Kick-off: six-axis arc welding robot arm

Our welding customers are short of welders and want a floor-standing, six-axis arm for small steel assemblies. We expect to sell 1,500 a year.

**Work.** It carries 6 kg at 1.4 m from the base axis to the tool flange. The torch's centre of mass may lie 150 mm beyond the flange and 80 mm off its axis. A 12 kg wire feeder also rides on the arm; its foot takes four M8 screws on 48 x 40 mm. Duty is two shifts.

**Motion.** The base swings at least 150 degrees each way. The first three axes reach 130 degrees/s and the wrist axes 350. Repeatability is ±0.1 mm.

**Interfaces.** The tool flange follows ISO 9409-1-40-4-M6. Customers' pedestals have four M16 anchors on a 250 mm square and room for a foot 320 mm square. The torch cable is 20 mm thick and must reach the flange without catching on fixtures. Our present cabinet supplies 200 V three-phase, with an amplifier for each axis.

**Surroundings.** Spatter, grinding dust and splashes: IP54.

**Safety and service.** The arm must hold still when power fails, and know its position after six months switched off. If control is lost at full speed, the base, shoulder and elbow must still stop, and the damage must be repairable on the pedestal.

**Mass.** Under 155 kg, for installation with a small crane.

**Cost.** Works cost of the arm, without cabinet, at most 11,000 dollars.

**Means.** We are a medium-sized machine builder with turning, milling, gear cutting, grinding, welding, sheet metal, painting and assembly. Around us are forges, plastics moulders, iron and light-metal foundries, extruders, electronics assemblers, and the usual dealers in motors, gearing, bearings and cable.

# The design

**What the shoulder has to hold**

The worst static case is the arm stretched out level. I choose 600 mm from shoulder (J2) to elbow (J3), and a forearm line 200 mm above J3 with the wrist centre 615 mm along it. J3 to wrist centre is then √(200² + 615²) = 647 mm. With J2 set 150 mm ahead of the base axis (J1), the wrist centre reaches 150 + 600 + 647 = 1,397 mm. The flange is 100 mm further on.

The torch's weight acts about 1.51 m from J2: 59 N × 1.51 = 89 N m. The feeder's seat on top of the elbow lies at 0.77 m: 118 × 0.77 = 91 N m. I estimate 47 kg of moving arm centred 0.6 m out, or 280 N m. J2 holds about 460 N m.

A spring balancer would relieve it, but a 183 mm cycloidal reducer of ratio 145.6 is rated at 600 N m. A 1.8 kW motor gives 5.7 N m, and 5.7 × 145.6 × 0.75 = 620 N m at the joint. At 77% of rating J2 holds without a balancer, so I leave it out.

I also consider putting the elbow motor on the turret and driving J3 through a parallel link. That motor weighs roughly 3 kg, so moving it saves 3 × 9.81 × 0.6 = 18 N m. The link would cost two more joints and stop the forearm from going over the back. The motor stays at the elbow.

**Keeping the cables out of the fixtures**

A motor on the J1 axis is the simplest base drive, but then the harness must loop round the outside of a joint that swings 300 degrees. I put the motor 87 mm to one side. A 24-tooth pinion drives a 92-tooth gear on a hollow reducer of ratio 32.54, 125 in all. The harness rises through a 36 mm bore and twists over about 470 mm between two glands. A cable 13 mm off the axis then leans by only 13 × 2.97 / 470 = 0.08 rad, or 5 degrees, at 170 degrees of swing.

The torch cable decides the forearm. The 200 mm rise lets the J4 axis run open to the rear, above the elbow joint. A 28 x 2 mm aluminium tube on that axis gives the cable a 24 mm way. At the wrist the J6 gearing is hollow too, and a sleeve on the tool flange continues the 24 mm way.

Wrist motors behind the elbow, with nested shafts through the forearm, would lighten the wrist. They would also fill the space round that tube and add bevel gears, each with its own backlash. I put the J5 motor in the forearm and the J6 motor in the wrist. Their cables lie in loose coils: about three turns round the tube for J4's travel, and about two beside J5.

**Six drives**

| Axis | Static need, N m | Rated / peak, N m | Speed, deg/s | Motor, rpm |
|---|---|---|---|---|
| J1 | none | 490 / 1,100 | 150 | 3,120 |
| J2 | 460 | 600 / 1,400 | 160 | 3,880 |
| J3 | about 150 | 200 / 550 | 170 | 3,570 |
| J4 | 18 | 40 / 110 | 400 | 3,600 |
| J5 | 18 | 30 / 80 | 400 | 3,600 |
| J6 | 5 | 11 / 32 | 520 | 5,200 |

J1 carries no gravity torque, but it accelerates about 80 kg m² when stretched, its own rotor included: 1,100 / 80 = 14 rad/s², or full speed in 0.19 s. J4 and J5 see the torch at 0.26 m, 59 × 0.26 = 15 N m, plus the wrist's own weight. J6 sees 59 × 0.08 = 5 N m.

Large hollow strain-wave units would suit J4 and J5, but the cost aim rules them out. A spur pair of 24 and 36 teeth and a bought, lapped hypoid set of 36 give a ratio of 54 and leave the middle open. Shims set the mesh. J6 does get a small strain-wave unit, since it fits round the torch cable directly behind the flange.

The J4 spindle runs in two angular-contact bearings, back to back and 70 mm apart. Forearm, wrist and torch put about 80 N m on them, or 80 / 0.07 = 1.1 kN on the rear one and their weight of 0.2 kN more on the front one. Preload adds 0.9 kN; rings of 80 and 85 mm are rated above 15 kN. J5 has one preloaded crossed-roller bearing, because the side arm has no depth for a pair.

Every motor has a spring-applied brake. At J2, 8 N m × 145.6 = 1,160 N m against 460.

We need 4,500 motors a year for J1 to J3. That is enough to build them ourselves from bought stators, rotors and brakes, in our own cast flanges and housings. The three small ones are bought finished.

**Iron below, aluminium above**

The base is grey iron and the turret ductile iron. Neither loads J2, iron is stiff for its price, and the turret has to take the blows of the stops. The castings beyond J2 are A356, heat-treated. In iron, the lower arm's casting of about 10 kg would gain 16 kg and take the robot to 154 kg; with the elbow housing in iron too, it would pass the limit.

The lower arm is 94 mm wide at its waist and 47 deep, with a 7 mm web between its two flanges. After the channel, pockets and tapped holes, I count on a section modulus of about 40 cm³. J2's peak of 1,400 N m then gives 35 MPa. Heat-treated A356 yields above 150 MPa, but endures only about 60 in fatigue, and holes and pocket corners can treble the stress. Fatigue must be worked out before release; whether it is stiff enough will show in the repeatability test.

At 1,500 a year, sand casting suits the base, turret, lower arm, elbow and side arm. The forearm and wrist body have thinner walls, so they repay a permanent gravity die. Pressure-die tooling would not pay at this number. The castings have draft, and stock on their machined faces. The forearm is an open trough, so its die needs no core; a moulded cover closes it. Most other covers are moulded as well. Brackets and guards are cut and bent from sheet.

The foot is 288 mm square: an anchor at 125 mm with a 33 mm washer seat reaches 141.5 mm.

**Stopping without control**

A rigid stop would pass the crash into the gears and castings. I use soft S355 pins of 18 mm, which at the grade's nominal 355 MPa yield fully at 355 × 18³ / 6 = 345 N m. At J1 the pin hangs under the turret and meets a hardened post 27 mm below its root, so it bends at about 13 kN. It touches at ±171 degrees and is held by one screw. With that screw out and J1 at -35 degrees, it drops through a notch in the base. The pins of J2 and J3 wear urethane bushes and are driven out through holes in the arm. J5 has a lug that stops it at ±142 degrees, to protect the J6 cable.

**Building and servicing it**

The three large motors are built on the bench. The robot then goes up from the base: pipe, J1 reducer, turret, J2, lower arm, elbow, forearm, side arm, wrist. The harness is threaded as the joints close, and most covers go on last. Motors come off without opening the large reducers' cases. J1 to J4 have grease inlets and outlets; J5 and J6 are packed at assembly.

**Check against the brief**

- Payload and reach: met. The flange reaches 1,497 mm stretched. With the torch straight down it reaches 1,397 mm, 3 mm short of the round figure.
- Torch offset and feeder: met; every axis holds them within its rated torque.
- Two-shift life: to be tested. Reducer life has to be worked out first, and cables found that bear the coils' tightest radius, about 25 mm.
- Base swing: met, ±170 degrees.
- Speeds: the ratios allow at least 150 and 400 degrees/s; whether the motors give their torque at the speeds above must be checked on their curves.
- Repeatability of ±0.1 mm: to be tested. Hypoid backlash at J4 and J5 is the main risk, so a limit for it must be set.
- Flange, feeder holes, anchors and foot: met.
- Torch cable: it fits the 24 mm way. Between forearm and wrist it lies open for about 190 mm and bends with J5, so its life and its clearance from fixtures there are to be tested. With the torch straight down it must turn within 154 mm before the J5 axis and 40 mm beyond, a radius of 70 mm at best. Moving cables usually want twice that, so the open way must grow.
- Cabinet: met for 200 V and six amplifiers; the rest must be checked on ours. Those of J1 and J2 must give peaks of 28 A, so these axes take two 16 A poles a phase in the main connector. The cabinet must also supply 24 V for the brakes and 5 V for the encoders.
- IP54 and spatter: to be tested. The gear rooms have no breathers, so the seals face the grease and must hold its pressure when warm.
- Holding without power: met at J1 to J3, where J3's brake holds 3 × 126 = 378 N m. The brakes in the bought motors must hold 18 / 54 = 0.33 N m at J4 and J5, and 5 / 60 = 0.08 N m at J6; to be tested.
- Position memory: 2.5 Ah / 0.3 mA = 8,300 h, or 11 months; to be tested.
- Stops at J1 to J3: missed at J2, and where the forearm strikes the turret or base before J2 or J3 reaches its stop; otherwise to be tested. The pins are sized to yield, but only a crash test shows that they stop the arm and that nothing else is damaged. At J2 the pin bends at up to 345 / 0.018 = 19 kN and so tilts the J1 bearings by 19 × 0.19 = 3.6 kN m, twice their limit: it must be weaker, or they stronger. A bent pin can be renewed on the pedestal.
- Mass: met, 138 kg.
- Installation with a small crane: missed. On its two eyes the robot can roll if it isn't in the set pose. J3's new stops must first fix that pose and its centre of mass; then the lifting frame can be worked out.
- Cost: not costed; quotes are needed before release. The hypoid sets, our own large motors, the sand castings and the missing balancer serve it.

Besides the open cable way and J2's pin, several weak spots must be cured before release. J4 and J6 have no mechanical stop and rely on the controller; running on, J4 would tear the motor cables. Stops must be added. The controller must also narrow J3's travel according to J2, or the forearm can strike the turret or base. When control is lost, so is that limit: J3's stops must move inward until the forearm clears both at every angle of J2, and its mastering and lifting poses with them. That costs some work close to the base. At J2's peak the J1 bearings see an estimated 1,540 N m of tilt, of 1,764 allowed. The robot must be lifted by both eyes in one set pose, since in some others its centre of mass lies above them and it would roll. A bolted lifting frame must replace the eyes, one that fits only in the set pose and carries the hook above the centre of mass. None of these cures is in the model yet: it still has J3's old stops, mastering pose and lifting pose, and the eyes instead of the frame.

design.py (build123d, millimetres) builds the pieces and their assembly, and ends with product, the parts list, where each made piece names the folder of its shop programs. Its other words: bodies: what moves as one, the first standing still; joins: how the copies of a body hold; joints: a tree, each at 0 in the pose drawn; couples: gears, screws, belts and cables; cables: drawn only; order: each copy with the way it comes from, and how far; show: about six seconds of the product at work; stands: false if it is held, hung or bolted down; mounted: what a wall, door or bench holds; yearly: how many are made in a year; spec: the ratings, loads, sizes and flows of such a product; drives: what moves each axis; tools: tool points with their payload. Part 1 of 5:

FILE: design.py
"""Six-axis arc welding robot, 6 kg at 1.4 m. It faces -x; its motors are on the side of -y."""

import contextlib
import functools
import math
from types import SimpleNamespace as Sizes

from build123d import *


def ring(circle, angles, centre=(0, 0)):
    """Points on a bolt circle: at these angles, or so many evenly spaced."""
    angles = [360 * k / angles for k in range(angles)] if isinstance(angles, int) else angles
    return [(centre[0] + circle / 2 * math.cos(math.radians(a)), centre[1] + circle / 2 * math.sin(math.radians(a))) for a in angles]


def both(points):
    """Half an outline, followed by its mirror image about the second axis."""
    return [*points, *((-u, *rest) for u, *rest in reversed(points))]


def over_under(points):
    """Half an outline, followed by its mirror image about the first axis."""
    return [*points, *((u, -v, *rest) for u, v, *rest in reversed(points))]


# ---- Axes and pose
SHOULDER = (-150, 450)  # J2, as x and z
ARM_LENGTH, ELBOW_RISE, FOREARM_LENGTH, WRIST_LENGTH = 600, 200, 615, 100
ARM_LEAN, WRIST_BEND = 40, 90
CORNERS = (45, 135, 225, 315)
RANGES = {"J1": (-170, 170), "J2": (-90, 160), "J3": (-195, 85), "J4": (-190, 190), "J5": (-140, 140), "J6": (-360, 360)}  # about the upright arm with level forearm

# ---- Shop
DRAFT, STOCK, SKIN = 1.5, 3, 2.5  # castings' draft and machining stock; wall of moulded covers
LEAD, SLIP, WIDE_SLIP, SEAL_LIP = 0.5, 0.04, 0.05, 0.3  # lead-in chamfer; play of a pilot, and of one over 100; how far a seal's lip is stretched
CORD, GROOVE, GASKET = 2, (2.7, 1.5), 0.5  # O-rings, squeezed by a quarter in a groove of this width and depth; flat gaskets
PITCH = {3: 0.5, 4: 0.7, 5: 0.8, 6: 1, 8: 1.25, 10: 1.5, 12: 1.75}
CLEAR = {3: 3.4, 4: 4.5, 5: 5.5, 6: 6.6, 8: 9, 10: 11, 16: 18}
CAP_HEAD = {3: (5.5, 2.5), 4: (7, 3), 5: (8.5, 4), 6: (10, 5), 8: (13, 6), 10: (16, 8), 12: (18, 10)}  # ISO 4762: across, key
BUTTON_HEAD = {3: (5.7, 2), 4: (7.6, 2.5), 5: (9.5, 3), 6: (10.5, 4)}  # ISO 7380: across, key
WASHERS = {"lock": {4: (7, 0.5), 5: (9, 0.6), 6: (10, 0.7)}, "spring": {3: (6, 0.4), 4: (8, 0.5)}}  # captive on their screws, serrated or DIN 137 A: across, thick
BEARINGS = {"6002": (15, 32, 9), "6203": (17, 40, 12), "6204": (20, 47, 14), "6205": (25, 52, 15), "6810": (50, 65, 7),
            "7201": (12, 32, 10), "7911": (55, 80, 13), "7912": (60, 85, 13), "RB6013": (60, 90, 13)}
NEEDLE, SHIM = Sizes(d=14, across=22, wide=16, tight=0.03), 0.5  # NK 14/16; shim rings are chosen at assembly, about this thickness
NIP, RELIEF = 0.3, 1  # the outer rings of a thrust pair stand proud of their seat, and a shaft's seat ends short of the rings that are clamped on it
PRELOAD = 0.02  # the locknut draws the inner rings of J4 so much nearer together than the outer ones, for about 900 N


def grip(d):
    """The interference of a bearing's seat."""
    return 0.01 if d < 20 else 0.013 if d < 30 else 0.02


def piloted(d):
    """The spigot that goes into a bore of this size."""
    return d - (SLIP if d <= 100 else WIDE_SLIP)


SEATS = {number: (d + grip(d), across - grip(across), wide) for number, (d, across, wide) in BEARINGS.items()}

# ---- Motors of J1 and J2 (large) and J3 (medium). z runs from the mounting face to the cap; plug is its size and amperes
LARGE = Sizes(name="Large", watts=1800, side=130, corner=14, flats=126, plate=12, pilot=110, pilot_high=5, circle=145, m=8,
              stack=(34, 94), rear=160, top=200, room=104, rotor=74, seat=28, front=("6205", 3), back=("6204", 109), seal=(25, 38, 5),
              web=127, brake=(90, 33), brake_circle=78, brake_m=5, hub=17, tie=(6, 130, 116, 150), cap=(4, 114, 90, 20),
              shaft=16, shoulder=-24, tip=-42, key=(5, 5, 14), end_m=6, power=(20, 142), plug=(23, 30), kilos=(3.6, 1.3, 1.2),
              spring=Sizes(t=0.45, wide=3.8, waves=4, newtons=125))
MEDIUM = Sizes(name="Medium", watts=750, side=90, corner=9, flats=88, plate=9, pilot=80, pilot_high=4, circle=100, m=6,
               stack=(24, 54), rear=104, top=134, room=72, rotor=46, seat=19, front=("6203", 3), back=("6002", 65), seal=(17, 28, 4),
               web=78, brake=(62, 26), brake_circle=53, brake_m=4, hub=13, tie=(4, 80, 81, 96), cap=(3, 79, 70, 8),
               shaft=12, shoulder=-18, tip=-32, key=(4, 4, 10), end_m=5, power=(16, 90), plug=(17, 14), kilos=(0.9, 0.22, 0.42),
               spring=Sizes(t=0.4, wide=3.4, waves=3, newtons=90))
BOARD = Sizes(d=58, hole=12, t=1.6, lift=4, screws=[(0, 24), (0, -24)], pin=2, pins=ring(48, (30, 210)), plug=23)  # the encoder board, on bosses of the brake
DISC = Sizes(d=30, lift=7.5, high=4, bore=8)  # the code disc over it
SPRING_ROOM, SPRING_FREE = 2, 3.8  # the wave spring's fitted and free height behind the rear bearing, which slides
SIGNAL = Sizes(m=12, rise=16, out=2)  # the encoder's socket in the side of the cap

# ---- Finished servo motors of J4 and J5 (small) and J6 (wrist)
SMALL = Sizes(name="Small", watts=400, side=60, length=126, plate=7, pilot=50, circle=70, m=5, angles=CORNERS, grams=1500)
TINY = Sizes(name="Wrist", watts=150, side=38, length=94, plate=5, pilot=30, circle=45, m=3, angles=(45, 225), grams=600)
SERVO_SHAFT = Sizes(d=9, shoulder=-10, tip=-19.5, key=(3, 3, 8))
SERVO_PLUG = Sizes(m=17, deep=5, d=21, long=44)  # M17 hybrid, in the end of the small motors

# ---- Cycloidal reducers. z runs from the input side to the output face; grams are of case, carrier, bearing, disc, crank and input gear
J1_RV = Sizes(name="J1", ratio=32.54, length=61, nose=0, pilot=180, seat=12, d=222, end=55, carrier=150, crank=54, hollow=55, lobes=52, face_ring=48,
              circle=197, angles=(15, 50, 85, 100, 120, 202, 216, 324, 342), m=8,
              bolts=ring(116, (42, 78, 162, 198, 282, 318)), bolt_m=10, grams=(6500, 4200, 260, 500, 220, 1020))
J2_RV = Sizes(name="J2", ratio=145.61, length=68, nose=8, pilot=130, seat=18, d=183, end=61, carrier=124, crank=38, hollow=28, lobes=40, face_ring=26,
              circle=164, angles=12, m=8, bolts=ring(90, (30, 60, 90, 150, 180, 210, 270, 300, 330)), bolt_m=10, grams=(3900, 3100, 210, 450, 160, 80))
J3_RV = Sizes(name="J3", ratio=126, length=56, nose=0, pilot=100, seat=9, d=136, end=49, carrier=88, crank=28, hollow=22, lobes=40, face_ring=20,
              circle=120, angles=12, m=6, bolts=ring(66, (30, 60, 90, 150, 180, 210, 270, 300, 330)), bolt_m=8, grams=(1700, 1250, 135, 180, 70, 40))

# ---- Spur gears: module, teeth, width
J1_PINION, CENTRE_GEAR = Sizes(m=1.5, z=24, wide=18.5), Sizes(m=1.5, z=92, wide=14)
PINION, SPUR, J6_GEAR = Sizes(m=1, z=24, wide=10), Sizes(m=1, z=36, wide=9, hub=6, hub_d=17, bore=9), Sizes(m=1, z=48, wide=10, pilot=3)
BACKLASH, HYPOID_RATIO, WAVE_RATIO = 0.1, 36, 30
RETAINER = Sizes(side=39, bore=22, screws=28, t=3)  # takes the 2.4 kN thrust of a hypoid pinion
SHORT_DOWEL = Sizes(d=4, long=10)
DOWEL_SLOT = Sizes(play=0.02, travel=2)  # the second dowel of a pair stands in a slot that points at the first
END_BUSH = Sizes(wall=1, long=12, head=3, tight=0.1)  # lines a mouth at which cables twist

# ---- Hard stops. Their soft pins bend at 345 N m, or 13 to 19 kN, which is under half of what their sockets and lugs bear. A crash at full speed
# (250 J at J1 and J2) bends a pin by 35 degrees, and it is then renewed on the standing robot
STOP = Sizes(socket=30, tight=0.04, pin=18, overrun=2, knock_out=8)  # J2, J3 and J5 stop so many degrees past their ranges
J1_STOP = Sizes(radius=123, angle=35, socket=20, deep=24, free=38, m=6, head=314, way=40)  # the pin hangs under the turret by one screw
POST = Sizes(deep=30, high=20, boss=58)  # the hardened post in the base that it meets
J5_STOP = Sizes(tip=81, room=83, half=8, corner=1, relief=1)  # a lug of the clamp ring, so many degrees to each side, swings in the bore of the J5 cover
BUFFER = Sizes(d=32, high=30, deep=24, washer=3, j2=190, j3=96)  # urethane bushes on the lower arm, so far from their axes

# ---- Mastering. A pin goes through two links at J1 0, J2 -90, J3 -180 and J5 90; J4 and J6 have witness marks at 0
MASTER = Sizes(d=6, j1=(116, -35), j2=(48, 184), j3=(40, 74), small=4, j5=51, mark=3)

# ---- Base
ANCHOR, FOOT_HIGH, BASE_TOP, BASE_WALL, DECK = 125, 18, 235, 11, 212
FOOT = both([(60, -130, 80), (100, -144, 60), (144, -144, 19), (144, -100, 60), (132, -60, 80), (132, 60, 80), (144, 100, 60),
             (144, 144, 19), (100, 144, 60), (60, 130, 80)])
BASE_LOW = [(122, -124, 42), (122, 124, 42), (-126, 124, 78), (-126, -124, 78)]
BASE_HIGH = [(115, -118, 68), (115, 118, 68), (-119, 118, 114), (-119, -118, 114)]
PANEL = Sizes(x=128, wide=140, low=66, high=226, t=2, gasket=1, window=(108, 124),
              screws=[(y, z) for y in (-62, 62) for z in (75, 146, 217)])
MAIN_SOCKET = Sizes(at=(30, 150), cutout=(36, 86), screws=[(30 + y, 150 + z) for y in (-16, 16) for z in (-51.5, 51.5)])
BATTERY = Sizes(at=(-26, 176), size=40, deep=48, lid=19, flange=48, screws=[(-26, 150), (-26, 202)])
AIR_INLETS, EARTH = [(-24, 118)], (-36, 95)
BASE_EARTH, LUG = Sizes(at=(8, 79), x=121), 1  # the base's earth screw behind the plate; thickness of a ring lug
CARRIER_Z = 231
BASE_STOP, TURRET_STOP = ring(2 * J1_STOP.radius, (J1_STOP.angle, J1_STOP.angle + 180))
J1_OUTLET = Sizes(at=(-17, 64), y=116, z=222)  # for grease, from under the reducer's discs
FOOT_PINS, DECK_PINS = [(x, y) for x in (-102, 102) for y in (-132, 132)], ring(128, 6)  # 6 mm holes, by which the base is held for machining
PIPE = Sizes(d=42, bore=36, flange=58, seat=3, sunk=0.1, top=361.5)  # its flange lies below the face that the J1 carrier is bolted to; the O-ring holds it down

# ---- The harness at J1 twists over 470 between two glands: one shuts the pipe's top, the other holds it beyond a drip loop in the base
TRUNK_AT = (1.5, 3)  # the earth lead of the arm
TRUNK_LINES = list(zip((7, 5, 7, 7, 6, 6), ring(15, range(120, -240, -60), TRUNK_AT)))  # size and place: J3 power and encoder, J4, J5, J6, air
TURRET_LINES = [*zip((8, 8), ring(27.5, (270, 210), TRUNK_AT)), *zip((5, 5), ring(24.5, (330, 150), TRUNK_AT))]  # J1 and J2 power, J1 and J2 encoder
GLAND = Sizes(neck=36, flange=42, corner=6, t=2, high=4, shank=4)
PIPE_LID = Sizes(outline=[(-30, -21.5, 4), (43, -21.5, 4), (43, 38, 9), (-30, 38, 9)], screws=[(36, -12), (-22, 31)])
DRIP_LOOP = Sizes(x=78, low=20, high=160)
GLAND_BRACKET = Sizes(path=[(PANEL.x + PANEL.gasket - GLAND.t, 93), (PANEL.x + PANEL.gasket - GLAND.t, 105), (DRIP_LOOP.x - 24, 105)], wide=44,
                      screws=MAIN_SOCKET.screws[::2])

# ---- Turret
TURRET = Sizes(under=280, plate=300, top=362, parting=44, roof=348, room=74, lobe=30, back=84)
J1_MOTOR = (0, -(J1_PINION.z + CENTRE_GEAR.z) * J1_PINION.m / 2)
TURRET_PLATE = [(46, 44, 88), (-46, 44, 88), (0, 0, 130), (*TURRET_STOP, 19), (0, 0, 130)]
GEAR_HOUSE = [(66, 44, 20), (0, 0, 83), (-66, 44, 20), (0, 0, 83)]
PEDESTAL = both([(60, -123, 24), (64, 0, 4)])
TURRET_WALL = [(-118, 284, 8), (-20, 284, 8), (-20, 360, 10), (-56, 410, 40), (-56, 542, 60), (-244, 542, 60), (-244, 385, 80)]
HOOD_ROOM = [(-220, 380, 24), (-92, 380, 8), (-80, 364, 8), (20, 364, 8), (20, 570, 8), (-102, 570, 8), (-102, 520, 6), (-220, 520, 24)]
HOOD_Y, J2_MOTOR_Y, J2_CASE_Y = -16, 30, 58
EYE, REAR_EYE = Sizes(at=(SHOULDER[0], 12), z=539), (112, -3)
LUG_Y, POST_X = 100, 48  # where the stop lugs of J2 end; the back one's face for the clamp
GUARD = Sizes(path=[(TURRET.back, 340), (TURRET.back, 478), (58, 512), (14, 512)], y=(-16, 42), t=5, screws=[(0, 354), (30, 354)],
              ties=[(15, z) for z in (400, 425, 450)])
SHELF = Sizes(path=[(106, TURRET.top), (POST_X, TURRET.top), (POST_X, 427)], y=(48, 92), t=6)
SHOULDER_CLAMP = Sizes(name="Large", at=(72, 404), dip=40, bore=28, long=59, half=21, pitch=40)  # it aims the harness under the arm's sweep
SLEEVE = Sizes(bore=45, flange=80, seat=322, circle=68, pilot=55, end_room=0.5)  # the J1 reducer's input sleeve, whose upper bearing floats
J1_GREASE = Sizes(y=-121, ports=[(0, 316)])
RIM_HOLES = [(-121, [(-38, 316), (-38, 294)]), (-111, [(60, 294)])]  # for accessories: each spot face's y, and its places
J2_OUTLET = (-131, 39)  # for grease, behind the eye bolt

# ---- Lower arm. z runs from J2 to J3
ARM = Sizes(inner=121, outer=168, parting=140, j2_face=105, j3_face=118, stop=118, boss=182, j2_floor=128, j3_floor=152, web=(138, 145), earth=143.5)
ARM_OUTLINE = [(0, 0, 91), (447, 318, -400), (347, 452, -300), (0, ARM_LENGTH, 71), (-347, 452, -300), (-447, 318, -400)]
ARM_CHANNEL = Sizes(half=27, low=112, high=518)
TRUSS = [[(-38, 246, 6), (34, 246, 6), (-35, 316, 6)], [(37, 262, 6), (35, 392, 6), (-30, 329, 6)],
         [(-35, 342, 6), (30, 406, 6), (-35, 470, 6)], [(35, 420, 6), (38, 482, 6), (-29, 482, 6)]]
ARM_COVER = Sizes(path=[(190, 150), (ARM.outer, 190), (ARM.outer, 452), (188, 488)], half=43, t=2,
                  screws=[(x, z) for x in (-36, 36) for z in (215, 430)])
ARM_TIES = [(-14, 266), (14, 330), (-14, 406), (15, 456), (0, 471)]
J2_STOP, J3_STOP, ARM_EARTH = (0, BUFFER.j2), (0, ARM_LENGTH - BUFFER.j3), (14, 232)

# ---- Elbow housing, from J3
ELBOW = Sizes(motor=50, case=74, half=73.5, near=-82, under=72, shelf=118, nose=-182, back=-48, cover=-94, top=286, lugs=100)
ELBOW_WALL = [(0, 0, 72), (60, 76, 12), (-66, 90, 10), (-108, 84, 10), (-108, 18, 10)]
J4_PINION, J4_MOTOR = (-108, -22), (-90, 2)
J4_PLATE = Sizes(outline=[(-152, -76, 8), (-47, -76, 8), (-47, 45, 8), (-122, 45, 8), (-131, 54, 8), (-152, 54, 8)], t=6,
                 screws=[(-124, -52), (-58, -50), (-56, 8), (-126, 18)], cover=[(-142, -69), (-60, -69), (-142, 47)], floor=-68, way=28,
                 dowels=[(-108, -54), (-57, -10)], tab=(-80, -66))
J4_TRAIN = Sizes(name="J4", room=20, needle=38, head=(60, 75), ring=(104, 78))
SPINDLE = Sizes(flange=95, face=-184, front=-166, rear=-96, end=-70, bore=44, bush=46, pilot=54, circle=80, key=(8, 5, 28), key_x=-128)
J4_COVER = Sizes(d=135, pilot=108, deep=9, circle=119, angles=(30, 90, 150, 210, 270, 330), t=8)
BACK_COVER = Sizes(deep=12, wing=-82, screws=[(y, z) for u, z in ((30, 276), (48, 134)) for y in (-u, u)])
BACK_SEAL = Sizes(bore=J4_COVER.d + 1, d=2 * ELBOW.half, t=2, squeezed=1.4, rib=1.6)  # a foam ring on the face round the locknut room
BACK_PILOT = Sizes(d=BACK_SEAL.bore - 0.2, wall=1.5, high=3, gap=32)  # centres the back cover in that room, with a gap at the cable notch
FEEDER = [(x, y) for x in (-112, -64) for y in (-20, 20)]
ELBOW_CLAMP = Sizes(name="Small", at=(-184, 99), bore=25, long=50, half=18, pitch=33)  # it holds the harness where the arm never passes
BRACKET = Sizes(path=[(114, 84), (ELBOW.case, 84), (ELBOW.case, 116)], x=(-210, -96), t=5, screws=[(-124, 106), (-106, 106)])
NOTCH = Sizes(wide=22, deep=12, inner=66, outer=74, leads=(-5, 5))  # for the J5 and J6 cables
LEAD_WAY, TIE = 14, Sizes(x=-333.5, wide=4.8)  # the J6 lead's ways pass its two plugs one after the other; they are tied to the service tube
INLINE, INLINE_SIGNAL = Sizes(d=12, long=46, x=-296, angle=61, tail=4), Sizes(d=9, long=40, x=-322, angle=97, tail=3)
J4_GREASE, SHELF_HOLE = [(-112, 224)], (-71, 85)
J3_OUTLET, J4_OUTLET = Sizes(at=(15, 61), z=-67), [(-112, 176)]  # for grease
OUTLET = Sizes(path=[(ELBOW.motor, 24), (ELBOW.motor, -40), (14, -40)], x=(48, 72), t=3, screws=[(59, -15), (59, 15)], at=(60, 27))

# ---- Forearm, on the J4 line above J3
FOREARM = Sizes(d=120, disc=-204, wall=6, bulkhead=-445, front=-461, near=58, lobe=-24)
FAR_ROUND = over_under([(0, 58.5, 0), (24, 58, 56), (58, 24, 56)])
FAR_FULL = over_under([(0, 58.5, 0), (66, 56.5, 22), (91, 36, 18)])
COVER_SCREWS = [(x, z) for x in (-226, -385) for z in (-47, 47)]
GUIDE_HOLES = [(-453, z) for z in (-36, 36)]
TUBE = Sizes(d=28, wall=2, back=-42, bush=32, screw=(-453, 0), dog=3.5)
# The J5 and J6 cables lie side by side in a loose coil round the tube; J4's travel winds it in to a radius of 25 and out to 37.
# lead is the way from the coil to the tube, as radius, angle and length along it
J4_COIL = Sizes(r=30, pitch=-15, x=(-214, -220), lead=[(22.5, 45, -2.5), (19, 90, -6), (18.5, 120, -16), (18, 135, -26)])
J5_PINION, J5_MOTOR = (76, -20), (52, -2)
J5_TRAIN = Sizes(name="J5", room=20, needle=66, head=(90, 104), ring=(82, 60))
J5_RING = J5_PINION[0] + 6  # the face of the ring gear
SIDE = Sizes(back=-467, block=-493, rib=-511, inner=60, outer=102, parting=65, disc=56, room=84, floor=69, cover=108.4, cap=137)
SIDE_BLOCK = over_under([(17, 55.8, 6), (70, 57, 20), (104, 46, 14)])
SIDE_SCREWS = [(y, z) for y in (28, 51) for z in (-45, 45)]
SIDE_DOWELS = [(40, -45), (40, 45)]
SIDE_COVER = Sizes(outline=[(-FOREARM_LENGTH, 0, 55), (-517, -30, 16), (-517, 32, 16)], t=6, hole=71,
                   screws=[*ring(102, (0, 50, 105, 155, 205, 255, 300), (-FOREARM_LENGTH, 0)), (-513, -36)])
CABLE_CAP = Sizes(outline=[(-FOREARM_LENGTH, 0, 45.5), (-525, 28, 19)], flange=1, screws=[*ring(94, (130, 230), (-FOREARM_LENGTH, 0)), (-548, 8)])
# Under it the J6 lead lies in a coil, and dives through the middle of that into the hub; J5's travel winds it in to a radius of 24 and out to 37
J5_COIL = Sizes(r=26, pitch=7, y=116.5, lead=[(30.5, 37, 1), (23.5, 85, 1), (18.5, 152, -9.5), (10, 257, -24)])
GUIDE = Sizes(d=66, high=4.6, wall=1.5, neck=24, bore=22, deep=5, tight=0.08)  # the coil's floor, over the clamp ring's screws
WRIST_WAY = Sizes(y=72, z=36, window=[(-521, 33, 10), (-545, 26, 10)])
J5_MASTER = (-FOREARM_LENGTH, -MASTER.j5)
HUB = Sizes(flange=72, back=68, neck=52, seat=44, bore=24, seal=(72, 84, 7), key=(8, 5, 16), end=102, bearing=89.4, circle=34, clamp=(67, 6),
            screws=[(x, z) for x in (-27, 27) for z in (-13, 13)], dowels=[(-30, 0), (28, 0)])  # the dowels fit one way round

# ---- Wrist body, from the wrist centre; the flange is toward -z
WRIST = Sizes(d=116, deck=-35, under=-62, top=28, half=42, near=14, heads=22, far=59, seat=-38, floor=-44, cap=59.5, screws=[(-34, 34), (34, 34)])
WRIST_STEP, WRIST_HOLES = Sizes(d=107, z=-45), [(30, 8), (30, -26)]  # the housing's top is set back; the holes are for accessories
J6_MOTOR = (0, (PINION.z + J6_GEAR.z) * PINION.m / 2)
WAVE = Sizes(d=110, pilot=92, circle=101, flange=8, body=88, end=-84, output=-86, hub=70, out_circle=60, input=40, bore=29, gear=-55, gear_circle=34.5,
             angles=[22.5 + 45 * k for k in range(8)])
GUARD_TUBE = Sizes(d=28, bore=24, seal=(28, 35, 4), end=-40.5)  # the flange's sleeve, which keeps the torch cable off the wave generator
TOOL = Sizes(spigot=50, recess=25, circle=40, high=6, pin=6)  # ISO 9409-1-40-4-M6


# ---- Outlines. An outline is a belt round circles (u, v, radius), anticlockwise; a negative radius is a hollow.
# Across X, u and v are y and z; across Y, x and z; across Z, x and y.

def spot(axis, u, v, level):
    return Vector(*{"X": (level, u, v), "Y": (u, level, v), "Z": (u, v, level)}[axis[-1]])


def outward(side):
    return spot(side, 0, 0, -1 if side[0] == "-" else 1)


def on(side, level, at=(0, 0)):
    """The plane of a face that looks toward side."""
    return Plane(spot(side, *at, level), x_dir=spot(side, 1, 0, 0), z_dir=outward(side))


def rounded(corners):
    """The outline of a polygon whose corners (u, v, radius) are rounded."""
    if sum(a[0] * b[1] - a[1] * b[0] for a, b in zip(corners, [*corners[1:], corners[0]])) < 0:
        corners = corners[::-1]
    circles = []
    for k, (u, v, r) in enumerate(corners):
        here = complex(u, v)
        come, go = here - complex(*corners[k - 1][:2]), complex(*corners[(k + 1) % len(corners)][:2]) - here
        come, go = come / abs(come), go / abs(go)
        r = math.copysign(r, (go / come).imag)
        centre = here + r * 1j * (come + go) / (1 + (go / come).real)
        circles.append((centre.real, centre.imag, r))
    return circles


def oblong(u0, u1, v0, v1, r):
    return rounded([(u0, v0, r), (u1, v0, r), (u1, v1, r), (u0, v1, r)])


def square(side, r, at=(0, 0), high=None):
    high = high or side
    return oblong(at[0] - side / 2, at[0] + side / 2, at[1] - high / 2, at[1] + high / 2, r)


def octagon(flats, r):
    return rounded([(*p, r) for p in ring(flats / math.cos(math.pi / 8), [22.5 + 45 * k for k in range(8)])])


def circle(d, at=(0, 0)):
    return [(*at, d / 2)]


def lugged(d, tip, middle, half, r, at=(0, 0)):
    """A circle with a sector that stands out, or in, to the diameter tip. Its flanks are radial, half an angle to each side of middle."""
    out = math.copysign(r, tip - d)
    corners = [(complex(*at) + complex(*ring(2, [middle + k * half])[0]) * complex(along, k * aside), radius)
               for k in (-1, 1) for along, aside, radius in ((d / 2 + out, r, -out), (tip / 2 - out, -r, out))[::-k]]
    corners = [(p.real, p.imag, radius) for p, radius in corners]
    return [*corners[:2], *circle(tip, at), *corners[2:], *circle(d, at)]


def normals(outline):
    """The outward normal of the straight that leaves each circle."""
    found = []
    for a, b in zip(outline, [*outline[1:], outline[0]]):
        step = complex(b[0] - a[0], b[1] - a[1])
        lean = (a[2] - b[2]) / abs(step)
        found.append(step / abs(step) * complex(lean, -math.sqrt(max(1 - lean * lean, 0))))
    return found


def inset(outline, by, least=0.5):
    """The outline moved inward; corners that would vanish keep the least radius."""
    if len(outline) == 1:
        return [(*outline[0][:2], outline[0][2] - by)]
    moved, ways = [], normals(outline)
    for k, (u, v, r) in enumerate(outline):
        new = 0 if r == 0 else max(r - by, least) if r > 0 else min(r - by, -least)
        shift = (r - by - new) * (ways[k - 1] + ways[k]) / (1 + (ways[k] / ways[k - 1]).real) if new != r - by else 0j
        moved.append((u + shift.real, v + shift.imag, new))
    return moved


def arcs(outline):
    """Each circle's share of the belt: centre, radius, and its first, middle and last point."""
    ways = normals(outline)
    for k, (u, v, r) in enumerate(outline):
        centre, turn = complex(u, v), ways[k] / ways[k - 1]
        sweep = math.atan2(turn.imag, turn.real)
        sweep += math.copysign(2 * math.pi, r) if sweep * r < 0 else 0
        middle = ways[k - 1] * complex(math.cos(sweep / 2), math.sin(sweep / 2))
        yield centre, r, [centre + r * way for way in (ways[k - 1], middle, ways[k])]


def wire(axis, outline, level):
    if len(outline) == 1:
        return Wire([Edge.make_circle(outline[0][2], on(axis[-1], level, outline[0][:2]))])
    parts = [(r, [spot(axis, p.real, p.imag, level) for p in points]) for _, r, points in arcs(outline)]
    edges = []
    for (r, points), (_, following) in zip(parts, [*parts[1:], parts[0]]):
        edges += ([Edge.make_three_point_arc(*points)] if r else []) + [Edge.make_line(points[2], following[0])]
    return Wire(edges)


def lofted(axis, sections, edges=(0, 0)):
    """A solid through sections (level, outline), with radii on the edges of its two ends."""
    solid = Solid.make_loft([wire(axis, outline, level) for level, outline in sections], ruled=True)
    for (level, _), r in zip((sections[0], sections[-1]), edges):
        if r:
            solid = solid.fillet(r, [e for e in solid.edges() if all(abs(e.position_at(t).dot(outward(axis[-1])) - level) < 1e-4 for t in (0, 0.5, 1))])
    return solid


def prism(axis, outline, start, end, draft=0, edge=0):
    """An outline extruded from start to end, which narrows by the draft and ends in a rounded edge."""
    if draft or edge:
        return lofted(axis, [(start, outline), (end, inset(outline, abs(end - start) * math.tan(math.radians(draft))))], (0, edge))
    return Solid.extrude(Face(wire(axis, outline, start)), spot(axis, 0, 0, end - start))


def parted(axis, outline, low, parting, high, edges=(0, 0), draft=DRAFT):
    """A body that is widest at the parting and has draft both ways."""
    slope = math.tan(math.radians(draft))
    return lofted(axis, [(level, inset(outline, abs(level - parting) * slope)) for level in (low, parting, high)], edges)


def turned(profile, plane=Plane.XY):
    """A profile of (diameter, height) revolved about the plane's normal."""
    points = [Vector(d / 2, 0, h) for k, (d, h) in enumerate(profile) if (d, h) != profile[k - 1]]
    return Solid.revolve(Face(Wire.make_polygon(points)), 360, Axis.Z).transform_shape(plane.reverse_transform)


def tube(d, bore, low, high, plane=Plane.XY):
    return turned([(bore, low), (d, low), (d, high), (bore, high)], plane)


def block(x, y, z):
    return Solid.make_box(x[1] - x[0], y[1] - y[0], z[1] - z[0], Plane((x[0], y[0], z[0])))


# ---- Features. Each cuts or adds to the part being built, and is listed for the machine programs.
FEATURES = []


def feature(kind, solids, mode=Mode.SUBTRACT, **sizes):
    FEATURES.append(Sizes(kind=kind, **sizes))
    add(solids, mode=mode, clean=False)


def face_off(name, side, level, u, v, stock=2 * STOCK):
    """A flat face: all that stands above level within the spans u and v goes."""
    feature("face", prism(side, oblong(*u, *v, 0), level, level + float(side[0] + "1") * stock), name=name, side=side, level=level, u=u, v=v, stock=stock)


def pocket(name, side, level, outline, depth):
    feature("pocket", prism(side, outline, level, level - float(side[0] + "1") * depth), name=name, side=side, level=level, outline=outline, depth=depth)


def bore(name, side, level, d, depth, at=(0, 0), fit=True):
    """A round seat with a flat floor. A fit has a lead-in."""
    lead = LEAD * fit
    shape = turned([(0, STOCK), (d + 2 * lead, STOCK), (d + 2 * lead, 0), (d, -lead), (d, -depth), (0, -depth)] if fit else
                   [(0, 0), (d, 0), (d, -depth), (0, -depth)], on(side, level, at))
    feature("bore", shape & tube(d + 4, 0, -depth - 1, 0, on(side, level, at)) if fit else shape,
            name=name, side=side, level=level, d=d, depth=depth, at=at, fit=fit)


def drilled_form(d, depth):
    return [(d, -depth), (0, -depth - d / 2 * math.tan(math.radians(20)))]


def holes(name, side, level, points, d, depth, ream=False):
    """Drilled holes; depth is that of the full diameter."""
    feature("hole", [turned([(0, 0), (d, 0), *drilled_form(d, depth)], on(side, level, p)) for p in points],
            name=name, side=side, level=level, points=points, d=d, depth=depth, ream=ream)


def dowel_seats(name, side, level, points, d, depth):
    """A reamed hole, which places the piece, and a slot, which only keeps it from turning."""
    first, second = (complex(*p) for p in points)
    along = (second - first) / abs(second - first) * DOWEL_SLOT.travel / 2
    holes(name, side, level, points[:1], d, depth, ream=True)
    pocket(f"{name} slot", side, level, [(p.real, p.imag, (d + DOWEL_SLOT.play) / 2) for p in (second - along, second + along)], depth)


def counterbores(name, side, level, points, d, depth):
    feature("counterbore", [tube(d, 0, -depth, 0, on(side, level, p)) for p in points], name=name, side=side, level=level, points=points, d=d, depth=depth)


def tapped(name, side, level, points, m, depth, pitch=None):
    """Tapped holes: thread to depth, and the core hole two pitches further."""
    pitch = pitch or PITCH[m]
    core = round(round((m - pitch) * 10 + 0.01) / 10, 1)
    profile = [(0, 0), (m, 0), (m, -depth), (core, -depth), *drilled_form(core, depth + 2 * pitch)]
    feature("thread", [turned(profile, on(side, level, p)) for p in points], name=name, side=side, level=level, points=points, m=m, pitch=pitch, d=core, depth=depth)


def stepped(steps, start, inside=False):
    """The profile of steps (diameter, end), with each outer corner chamfered."""
    lead, profile = -LEAD if inside else LEAD, []
    for k, (d, end) in enumerate(steps):
        proud = [not 0 <= n < len(steps) or (d - steps[n][0]) * lead > 2 * LEAD * LEAD for n in (k - 1, k + 1)]
        profile += [(d - 2 * lead, start), (d, start + LEAD)] if proud[0] and d else [(d, start)]
        profile += [(d, end - LEAD), (d - 2 * lead, end)] if proud[1] and d else [(d, end)]
        start = end
    return profile


def turn(start, outside, inside=None, fits=()):
    """A turned body along z from start: steps (diameter, end) outside and inside. fits are the diameters that fit."""
    outer, inner = stepped(outside, start), stepped(inside or [(0, outside[-1][1])], start, True)
    feature("turn", turned(outer + inner[::-1]), Mode.ADD, start=start, outside=outside, inside=inside, outer=outer, inner=inner, fits=fits)


def keyseat(d, z, key):
    """A round-ended keyseat (DIN 6885) toward +x in a shaft along z."""
    w, h, length = key
    pocket("keyseat", "+X", d / 2, [(0, z - (length - w) / 2, w / 2), (0, z + (length - w) / 2, w / 2)], 0.6 * h)


def keyway_top(d, key):
    return d / 2 + 0.4 * key[1] + 0.2


def keyway(d, key, low, high):
    feature("keyway", block((0, keyway_top(d, key)), (-key[0] / 2, key[0] / 2), (low, high)), w=key[0], to=keyway_top(d, key), low=low, high=high)


def teeth(gear, low):
    """Involute teeth of 20 degrees on a blank, with a tooth on +x."""
    r, alpha = gear.m * gear.z / 2, math.radians(20)
    base, root, tip = r * math.cos(alpha), r - 1.25 * gear.m, r + gear.m + 0.2
    involute = lambda at: math.tan(math.acos(base / at)) - math.acos(base / at)
    half = lambda at: (math.pi * gear.m / 2 - BACKLASH) / (2 * r) + involute(r) - involute(max(at, base))
    polar = lambda at, angle: Vector(at * math.cos(angle), at * math.sin(angle), low)
    radii, edges = [root + (tip - root) * k / 5 for k in range(6)], []
    for k in range(gear.z):
        a, b = 2 * math.pi * k / gear.z, 2 * math.pi * (k + 1) / gear.z
        edges += [Edge.make_spline([polar(at, a - half(at)) for at in radii]), Edge.make_line(polar(tip, a - half(tip)), polar(tip, a + half(tip))),
                  Edge.make_spline([polar(at, a + half(at)) for at in radii[::-1]]), Edge.make_line(polar(root, a + half(root)), polar(root, b - half(root)))]
    gaps = Solid.extrude(Face(wire("Z", circle(2 * tip + 4), low), [Wire(edges)]), Vector(0, 0, gear.wide))
    feature("teeth", gaps, gear=gear, low=low)


def tips(gear):
    return gear.m * (gear.z + 2)


def plate(axis, outline, low, t):
    feature("plate", prism(axis, outline, low, low + t), Mode.ADD, axis=axis, outline=outline, low=low, t=t)


def cutouts(axis, outlines, low, t):
    feature("cutout", [prism(axis, outline, low - 0.1, low + t + 0.1) for outline in outlines], axis=axis, outlines=outlines, low=low)


def strip(axis, path, span, t):
    """A strip bent along a path across the axis; the metal lies to the right of the path, and the inner radius is t."""
    points = [complex(*p) for p in path]
    ways = [(b - a) / abs(b - a) for a, b in zip(points, points[1:])]
    left, right = [(*path[0], 0)], []
    for k, p in enumerate(points):
        come, go = ways[max(k - 1, 0)], ways[min(k, len(ways) - 1)]
        far, bend = p - t * 1j * (come + go) / (1 + (go / come).real), (go / come).imag
        right.append((far.real, far.imag, 0 if not bend else 2 * t if bend > 0 else t))
        left += [(p.real, p.imag, 0 if not bend else t if bend > 0 else 2 * t)] * bool(k)
    feature("strip", prism(axis, rounded(left + right[::-1]), *span), Mode.ADD, axis=axis, path=path, span=span, t=t)


def spigot(name, side, level, d, high, reach):
    """A round pilot that is left standing when the face round it is cut, out to the diameter reach."""
    shape = turned([(d - 2 * LEAD, 0), (reach, 0), (reach, -high), (d, -high), (d, -LEAD)], on(side, level))
    feature("spigot", shape, name=name, side=side, level=level, d=d, depth=high, reach=reach)


# ---- Links: each is a casting, less its core, and then machined.

def slab(x, z, parting, reach=220):
    """Bounds a shape in x and z with faces that have draft along y."""
    return parted("Y", oblong(*x, *z, 0), parting - reach, parting, parting + reach, draft=1.1)


def o_ring_seat(name, side, level, pilot, at=(0, 0)):
    """A step round a pilot's bore; with the pilot it makes the groove."""
    bore(f"{name} O-ring", side, level, pilot + 2 * GROOVE[0], GROOVE[1], at, fit=False)


def grease_outlet(name, side, level, at, depth):
    """A plugged way into the grease room of a reducer."""
    counterbores(f"{name} grease outlet seat", side, level + float(side[0] + "5"), [at], 16, 5)
    holes(f"{name} grease way", side, level, [at], 5, depth)
    tapped(f"{name} grease outlet", side, level, [at], 8, 11)


def stop_lug(axis, angle, way, corners):
    """The outline of a lug that stops a buffer at this angle about the axis, as it comes anticlockwise (way 1) or clockwise (-1).
    Each corner is a radius and a depth behind the face."""
    ray = complex(*ring(2, [angle])[0])
    points = [complex(*axis) + ray * complex(r, way * (BUFFER.d / 2 + behind)) for r, behind in corners]
    return rounded([(p.real, p.imag, 4) for p in points])


@functools.cache
def base_casting():
    with BuildPart() as part:
        add(lofted("Z", [(0, rounded(BASE_LOW)), (BASE_TOP + STOCK, rounded(BASE_HIGH))], (0, 8)))
        add(prism("Z", oblong(84, PANEL.x + 9, -PANEL.wide / 2 - 8, PANEL.wide / 2 + 8, 16), -STOCK, BASE_TOP + STOCK, DRAFT))
        add(prism("Z", rounded(FOOT), -STOCK, FOOT_HIGH, 3, 4))
        add(prism("Z", circle(POST.boss, BASE_STOP), -STOCK, BASE_TOP + STOCK, DRAFT))
    return part.part


def base_core():
    """The room for the harness."""
    room = lofted("Z", [(-STOCK, inset(rounded(BASE_LOW), BASE_WALL)), (DECK, inset(rounded(BASE_HIGH), BASE_WALL))], (0, 10))
    return room - prism("Z", circle(POST.boss - 10, BASE_STOP), DECK + 1, BASE_TOP - POST.deep - 8, 3, 4)


def make_base():
    anchors = [(x, y) for x in (-ANCHOR, ANCHOR) for y in (-ANCHOR, ANCHOR)]
    with BuildPart() as part:
        add(base_casting())
        add(base_core(), mode=Mode.SUBTRACT)
        holes("pin holes", "-Z", -STOCK, FOOT_PINS, 6, FOOT_HIGH + STOCK + 1)
        face_off("mounting face", "-Z", 0, (-150, 150), (-150, 150), STOCK)
        holes("anchor holes for M16", "-Z", 0, anchors, CLEAR[16], FOOT_HIGH + 1)
        face_off("top", "+Z", BASE_TOP, (-130, 140), (-130, 130), STOCK)
        bore("carrier pilot", "+Z", BASE_TOP, J1_RV.carrier, BASE_TOP - CARRIER_Z)
        bore("pipe flange seat", "+Z", CARRIER_Z, PIPE.flange, PIPE.seat)
        bore("harness way", "+Z", CARRIER_Z - PIPE.seat, PIPE.bore, 18, fit=False)
        tapped("carrier screws", "+Z", CARRIER_Z, [(x, -y) for x, y in J1_RV.bolts], J1_RV.bolt_m, 23)
        holes("fixture holes", "+Z", CARRIER_Z, DECK_PINS, 6, CARRIER_Z - DECK + 1)
        bore("J1 stop socket", "+Z", BASE_TOP, J1_STOP.socket, POST.deep, BASE_STOP)
        way_out = oblong(-J1_STOP.radius - 17, J1_STOP.socket / 2 + 1 - J1_STOP.radius, -J1_STOP.way, J1_STOP.way, 11)
        pocket("way out for the stop pin", "+Z", BASE_TOP, way_out, BASE_TOP - DECK)  # it drops out here with J1 at -35
        holes("J1 mastering", "+Z", BASE_TOP, [MASTER.j1], MASTER.d, 10, ream=True)
        holes("J1 grease way", "+Z", CARRIER_Z, [J1_OUTLET.at], 5, CARRIER_Z - J1_OUTLET.z + 2)
        grease_outlet("J1", "+Y", J1_OUTLET.y, (J1_OUTLET.at[0], J1_OUTLET.z), J1_OUTLET.y - J1_OUTLET.at[1] + 1)
        counterbores("anchor seats", "+Z", FOOT_HIGH, anchors, 33, 1.5)
        face_off("connector face", "+X", PANEL.x, (-90, 90), (PANEL.low - 6, BASE_TOP + 10), 9)
        pocket("window", "+X", PANEL.x, square(PANEL.window[0], 11, (0, (PANEL.low + PANEL.high) / 2), PANEL.window[1]), 30)
        tapped("connector plate", "+X", PANEL.x, PANEL.screws, 4, 11)
        counterbores("earth screw seat", "+X", PANEL.x, [BASE_EARTH.at], 14, PANEL.x - BASE_EARTH.x)
        tapped("earth screw", "+X", BASE_EARTH.x, [BASE_EARTH.at], 5, 9)
    return part.part


@functools.cache
def turret_casting():
    y, top = TURRET.parting, TURRET.top + 6
    with BuildPart() as part:
        add(parted("Y", rounded(TURRET_WALL), HOOD_Y, y, J2_CASE_Y + STOCK, (7, 5)))
        add(prism("Y", rounded(HOOD_ROOM), J2_MOTOR_Y - STOCK, HOOD_Y - 5, -DRAFT), mode=Mode.SUBTRACT)
        add(parted("Y", circle(LARGE.pilot - 8, SHOULDER), 20, y, 70, draft=-2), mode=Mode.SUBTRACT)
        add(prism("Z", TURRET_PLATE, 260, 320) & slab((-160, 160), (TURRET.under - 6, TURRET.plate + 6), y))
        add(prism("Z", GEAR_HOUSE, TURRET.plate - 8, 380) & slab((-160, 160), (270, top), y))
        add(prism("Z", rounded(PEDESTAL), TURRET.plate - 8, TURRET.roof))
        seat = rounded(both([(67, J1_MOTOR[1] - 67, 16), (70, 0, 4)]))
        add(prism("Z", seat, 330, 380) & slab((-160, 160), (TURRET.roof - 8, top), y))
        back, forward = (90 + limit + k * STOP.overrun for limit, k in zip(RANGES["J2"], (-1, 1)))
        add(parted("Y", stop_lug(SHOULDER, back, -1, [(172, 0), (203, 0), (203, 88), (172, 88)]), y - 2, y, LUG_Y, (0, 2)))
        add(parted("Y", stop_lug(SHOULDER, forward, 1, [(105, 0), (204, 0), (196, 22), (160, 56), (105, 44)]), 30, y, LUG_Y, (2, 2)))
        rib = oblong(TURRET_STOP[0] - 19, TURRET_STOP[0] + 19, TURRET.under + 10, J1_STOP.head + 2, 6)
        add(prism("Y", rib, HOOD_Y + 10, TURRET_STOP[1] - 20, 1.1) & prism("Z", inset(TURRET_PLATE, 1), 260, 340))
    return part.part


def turret_core():
    """The gear room of J1."""
    room = prism("Z", circle(2 * TURRET.room), TURRET.under - 10, TURRET.roof, 0, 5)
    return room + prism("Z", [(*J1_MOTOR, TURRET.lobe), (0, -40, TURRET.lobe + 4)], TURRET.plate + 8, TURRET.roof - 2, 0, 4)

def make_turret():
    case, seat, pilot_deep = ring(J1_RV.circle, J1_RV.angles), J1_RV.seat - 1, LARGE.pilot_high + 0.5
    with BuildPart() as part:
        add(turret_casting())
        add(turret_core(), mode=Mode.SUBTRACT)
        pocket("underside", "-Z", TURRET.under - 7, circle(J1_RV.d + 8), 7)
        bore("J1 reducer pilot", "-Z", TURRET.under, J1_RV.pilot, seat)
        holes("J1 case screws", "-Z", TURRET.under - 7, case, CLEAR[J1_RV.m], 34)
        counterbores("J1 stop seat", "-Z", TURRET.under - 7, [TURRET_STOP], 30, 7)
        bore("J1 stop socket", "-Z", TURRET.under, J1_STOP.socket, J1_STOP.deep, TURRET_STOP)
        holes("J1 mastering", "-Z", TURRET.under - 7, [MASTER.j1], MASTER.d, 35, ream=True)
        _, across, wide = BEARINGS["6810"]
        bore("sleeve bearing", "-Z", TURRET.roof, across + SLIP / 2, wide + SLEEVE.end_room)
        pocket("J1 motor seat", "+Z", TURRET.top + 7, square(LARGE.side + 14, 11, J1_MOTOR), 7)
        pocket("top", "+Z", TURRET.top + 20, oblong(-32, 100, -40, 40, 11), 20)
        pocket("shelf seat", "+Z", TURRET.top + 20, oblong(POST_X + 6, 100, 16, 100, 11), 20)
        o_ring_seat("J1 motor", "+Z", TURRET.top, LARGE.pilot, J1_MOTOR)
        bore("J1 motor pilot", "+Z", TURRET.top - GROOVE[1], LARGE.pilot, pilot_deep - GROOVE[1], J1_MOTOR)
        bore("pinion way", "+Z", TURRET.top - pilot_deep, 50, 12.5, J1_MOTOR, fit=False)
        bore("pipe seal", "+Z", TURRET.top, 52, 5)
        bore("pipe way", "+Z", TURRET.top - 5, 46, 4, fit=False)
        tapped("pipe lid", "+Z", TURRET.top, PIPE_LID.screws, 4, 8)
        tapped("J1 motor", "+Z", TURRET.top, ring(LARGE.circle, CORNERS, J1_MOTOR), LARGE.m, 25)
        counterbores("J1 case screw seats", "+Z", TURRET.plate + 19, case, 15, 19)
        counterbores("J1 stop screw seat", "+Z", J1_STOP.head + 4, [TURRET_STOP], CAP_HEAD[J1_STOP.m][0] + 3, 4)
        holes("J1 stop screw", "+Z", J1_STOP.head, [TURRET_STOP], CLEAR[J1_STOP.m], J1_STOP.head - TURRET.under - J1_STOP.deep + 1)
        counterbores("eye bolt seat", "+Z", EYE.z + 5, [EYE.at], 28, 5)
        tapped("eye bolt", "+Z", EYE.z, [EYE.at], 10, 24)
        counterbores("rear eye bolt seat", "+Z", TURRET.plate + 7, [REAR_EYE], 28, 7)
        tapped("rear eye bolt", "+Z", TURRET.plate, [REAR_EYE], 10, 30)
        grease_outlet("J2", "+Z", EYE.z, J2_OUTLET, 41)
        pocket("J2 motor seat", "-Y", J2_MOTOR_Y - STOCK, square(LARGE.side + 8, 23, SHOULDER), STOCK)
        o_ring_seat("J2 motor", "-Y", J2_MOTOR_Y, LARGE.pilot, SHOULDER)
        tapped("J2 motor", "-Y", J2_MOTOR_Y, ring(LARGE.circle, CORNERS, SHOULDER), LARGE.m, 17)
        counterbores("J1 grease inlet seat", "-Y", J1_GREASE.y - 3, J1_GREASE.ports, 16, 3)
        tapped("J1 grease inlet", "-Y", J1_GREASE.y, J1_GREASE.ports, 8, 22)
        for y, points in RIM_HOLES:
            counterbores("accessory seats", "-Y", y - 7, points, 10, 7)
            tapped("accessory holes", "-Y", y, points, 6, 10)
        pocket("J2 reducer seat", "+Y", J2_CASE_Y + STOCK, circle(J2_RV.d + 6, SHOULDER), STOCK)
        bore("J2 reducer pilot", "+Y", J2_CASE_Y, J2_RV.pilot, J2_RV.seat + 1, SHOULDER)
        bore("J2 motor pilot", "+Y", J2_CASE_Y - J2_RV.seat - 1, LARGE.pilot, J2_CASE_Y - J2_RV.seat - J2_MOTOR_Y + STOCK, SHOULDER)
        holes("J2 mastering", "+Y", LUG_Y, [(SHOULDER[0] + MASTER.j2[1], SHOULDER[1] - MASTER.j2[0])], MASTER.d, 10, ream=True)
        tapped("J2 case screws", "+Y", J2_CASE_Y, ring(J2_RV.circle, J2_RV.angles, SHOULDER), J2_RV.m, 17)
        pocket("guard seat", "+X", TURRET.back + 4, oblong(-28, 66, 326, 380, 11), 4)
        tapped("guard", "+X", TURRET.back, GUARD.screws, 6, 13)
        pocket("clamp seat", "+X", POST_X + 6, oblong(30, 118, TURRET.top + 1, 442, 11), 6)
        tapped("clamp", "+X", POST_X, clamp_screws(SHOULDER_CLAMP, 90 - SHOULDER_CLAMP.dip), 6, 14)
    return part.part


@functools.cache
def lower_arm_casting():
    with BuildPart() as part:
        add(parted("Y", ARM_OUTLINE, ARM.inner, ARM.parting, ARM.outer, (6, 10), 2))
        add(prism("Y", [(0, 0, 86), (*J2_STOP, 38)], ARM.inner + 7, ARM.j2_face + 3, 20, 5))
        add(prism("Y", circle(2 * 80), ARM.inner, ARM.j2_face - STOCK, 5))
        add(prism("Y", [(0, ARM_LENGTH, 66), (-12, J3_STOP[1], 20), (12, J3_STOP[1], 20)], ARM.inner + 2, ARM.j3_face - STOCK, 5))
        add(prism("Y", circle(2 * 86), ARM.outer - 6, ARM.boss, 20, 7))
        add(lofted("Y", [(ARM.parting + 1, circle(114)), (ARM.boss + 1, circle(122))], (3, 0)), mode=Mode.SUBTRACT)
        add(lofted("Y", [(ARM.j3_floor + STOCK, circle(90, (0, ARM_LENGTH))), (ARM.outer + 1, circle(96, (0, ARM_LENGTH)))], (3, 0)), mode=Mode.SUBTRACT)
        channel = oblong(-ARM_CHANNEL.half, ARM_CHANNEL.half, ARM_CHANNEL.low, ARM_CHANNEL.high, 18)
        add(prism("Y", channel, ARM.outer + 1, ARM.web[1], 4, 5), mode=Mode.SUBTRACT)
        add([prism("Y", rounded(cell), ARM.inner - 1, ARM.web[0], 4, 3) for cell in TRUSS], mode=Mode.SUBTRACT)
    return part.part


def make_lower_arm():
    elbow = (0, ARM_LENGTH)
    with BuildPart() as part:
        add(lower_arm_casting())
        holes("holes for cable ties", "+Y", ARM.web[1], ARM_TIES, 7, ARM.web[1] - ARM.web[0] + 1)
        pocket("gate", "+Y", ARM.outer, oblong(-40, 40, -116, 1 - ARM_OUTLINE[0][2], 11), ARM.outer - ARM.inner)
        face_off("J2 face", "-Y", ARM.j2_face, (-95, 95), (-95, 95), STOCK)
        face_off("J3 face", "-Y", ARM.j3_face, (-80, 80), (J3_STOP[1] - 30, ARM_LENGTH + 80), STOCK)
        bore("J2 carrier pilot", "-Y", ARM.j2_face, J2_RV.carrier, 3)
        bore("J3 carrier pilot", "-Y", ARM.j3_face, J3_RV.carrier, 3, elbow)
        bore("buffer seat", "-Y", ARM.j2_face + 3, BUFFER.d + 10, ARM.stop - ARM.j2_face - 3, J2_STOP, fit=False)
        bore("J2 stop socket", "-Y", ARM.stop, STOP.socket, BUFFER.deep, J2_STOP)
        bore("J3 stop socket", "-Y", ARM.j3_face, STOP.socket, BUFFER.deep, J3_STOP)
        holes("knock-out holes of the stop pins", "+Y", ARM.web[1], [J2_STOP, J3_STOP], STOP.knock_out, ARM.web[1] - ARM.stop - BUFFER.deep + 1)
        bore("J2 screw seat", "+Y", ARM.parting + 4, 110, ARM.parting + 4 - ARM.j2_floor, fit=False)
        bore("J3 screw seat", "+Y", ARM.j3_floor + 6, 86, 6, elbow, fit=False)
        holes("J2 carrier screws", "+Y", ARM.j2_floor, [(x, -z) for x, z in J2_RV.bolts], CLEAR[J2_RV.bolt_m], 21)
        holes("J3 carrier screws", "+Y", ARM.j3_floor, [(x, ARM_LENGTH - z) for x, z in J3_RV.bolts], CLEAR[J3_RV.bolt_m], 32)
        tapped("J2 grease port", "+Y", ARM.j2_floor, [(0, 0)], 8, 23)
        tapped("J3 grease port", "+Y", ARM.j3_floor, [elbow], 8, 34)
        tapped("harness cover", "+Y", ARM.outer, ARM_COVER.screws, 6, 12)
        holes("mastering", "+Y", ARM.outer, [MASTER.j2, (-MASTER.j3[0], ARM_LENGTH - MASTER.j3[1])], MASTER.d, ARM.outer - ARM.j2_face - 5)
        bore("earth screw seat", "+Y", ARM.web[1] + 3, 12, ARM.web[1] + 3 - ARM.earth, ARM_EARTH, fit=False)
        tapped("earth screw", "+Y", ARM.earth, [ARM_EARTH], 5, 12)
    return part.part


@functools.cache
def elbow_casting():
    half = ELBOW.half
    flank = [(40, 126, 12), (half, 166, 14), (half, 236, 10), (36, 289, 10)]
    barrel = rounded([(0, 124.5, 2), *flank, (0, 290, 2), *both(flank)[len(flank):]])
    nose = [(u, ELBOW_RISE + v, 54) for u, v in ring(16, (270, 305, 340, 20, 55, 90, 125, 160, 200, 235))]
    side = [(ELBOW.back + 2, 68, 5), (-106, 68, 10), (-130, 40, 10)]
    neck = rounded([(ELBOW.back + 4, 0, 0), *side, (-131.5, 0, 0), *over_under(side)[len(side):]])
    with BuildPart() as part:
        add(lofted("X", [(ELBOW.nose - 6, nose), (ELBOW.nose + 4, nose), (-124, barrel), (ELBOW.back + 6, barrel)]) & slab((ELBOW.nose - 4, ELBOW.back + 4), (60, 300), 0))
        add(prism("Z", neck, ELBOW.shelf - 20, 180))
        shelf = rounded([(-134, ELBOW.under - 4, 4), (38, ELBOW.under - 4, 4), (38, 88, 8), (-70, ELBOW.shelf, 30), (-134, ELBOW.shelf, 8)])
        add(parted("Y", shelf, ELBOW.near, 0, ELBOW.case + STOCK, (6, 0), 1.1))
        add(prism("X", rounded([(28, 60, 0), (80, 60, 0), (80, ELBOW.under + 2, 0), (28, ELBOW.under + 0.5, 0)]), -140, 45), mode=Mode.SUBTRACT)
        add(prism("Y", ELBOW_WALL, ELBOW.motor - STOCK, ELBOW.case + STOCK, DRAFT))
        for limit, way in zip(RANGES["J3"], (1, -1)):
            lug = stop_lug((0, 0), 270 - limit + way * STOP.overrun, way, [(BUFFER.j3 + out, behind) for out, behind in ((-17, 0), (15, 0), (15, 36), (-17, 36))])
            add(prism("Y", inset(lug, -0.8), ELBOW.case - 1, ELBOW.lugs, DRAFT, 2))
    return part.part


def elbow_core():
    """The gear room of J4, and a pocket that lightens the neck."""
    profile = [(0, ELBOW.nose - 30), (72, ELBOW.nose - 30), (72, -146), (100, -146), (107, -140), (107, ELBOW.cover - J4_COVER.deep + 1),
               (J4_COVER.pilot - 5, ELBOW.cover - J4_COVER.deep + 3), (J4_COVER.pilot - 5, ELBOW.cover + STOCK), (129, ELBOW.cover + STOCK), (129, ELBOW.back + 40), (0, ELBOW.back + 40)]
    return turned(profile, on("+X", 0, (0, ELBOW_RISE))).fuse(prism("Z", oblong(-87, -55, -40, 40, 8), ELBOW_RISE, 100, 1.5, 4))


def retainer_screws(pinion=(0, 0)):
    return ring(RETAINER.screws * math.sqrt(2), CORNERS, pinion)


def pinion_seats(train, side, face, pinion, motor, way):
    """The spur gear room, and behind it the stepped bore of a hypoid pinion: thrust pair, relief, needle bearing and a way of this size."""
    (_, across, wide), inward = BEARINGS["7201"], -float(side[0] + "1")
    depth, needle = train.room + NIP, train.needle - NIP
    floor = face + inward * depth
    pocket("spur gear room", side, face, square(tips(SPUR) + 3, 6, pinion), depth)
    bore("motor pinion room", side, face, tips(PINION) + 4, depth, motor, fit=False)
    holes("pinion way", side, floor, [pinion], way, train.head[1] + 1 - NIP)
    counterbores("relief", side, floor, [pinion], NEEDLE.across + 3, needle)
    bore("thrust bearings", side, floor, across + SLIP / 2, 2 * wide - NIP, pinion)
    bore("needle bearing", side, floor + inward * needle, NEEDLE.across - NEEDLE.tight, NEEDLE.wide, pinion)
    tapped("bearing retainer", side, floor, retainer_screws(pinion), 3, 9)
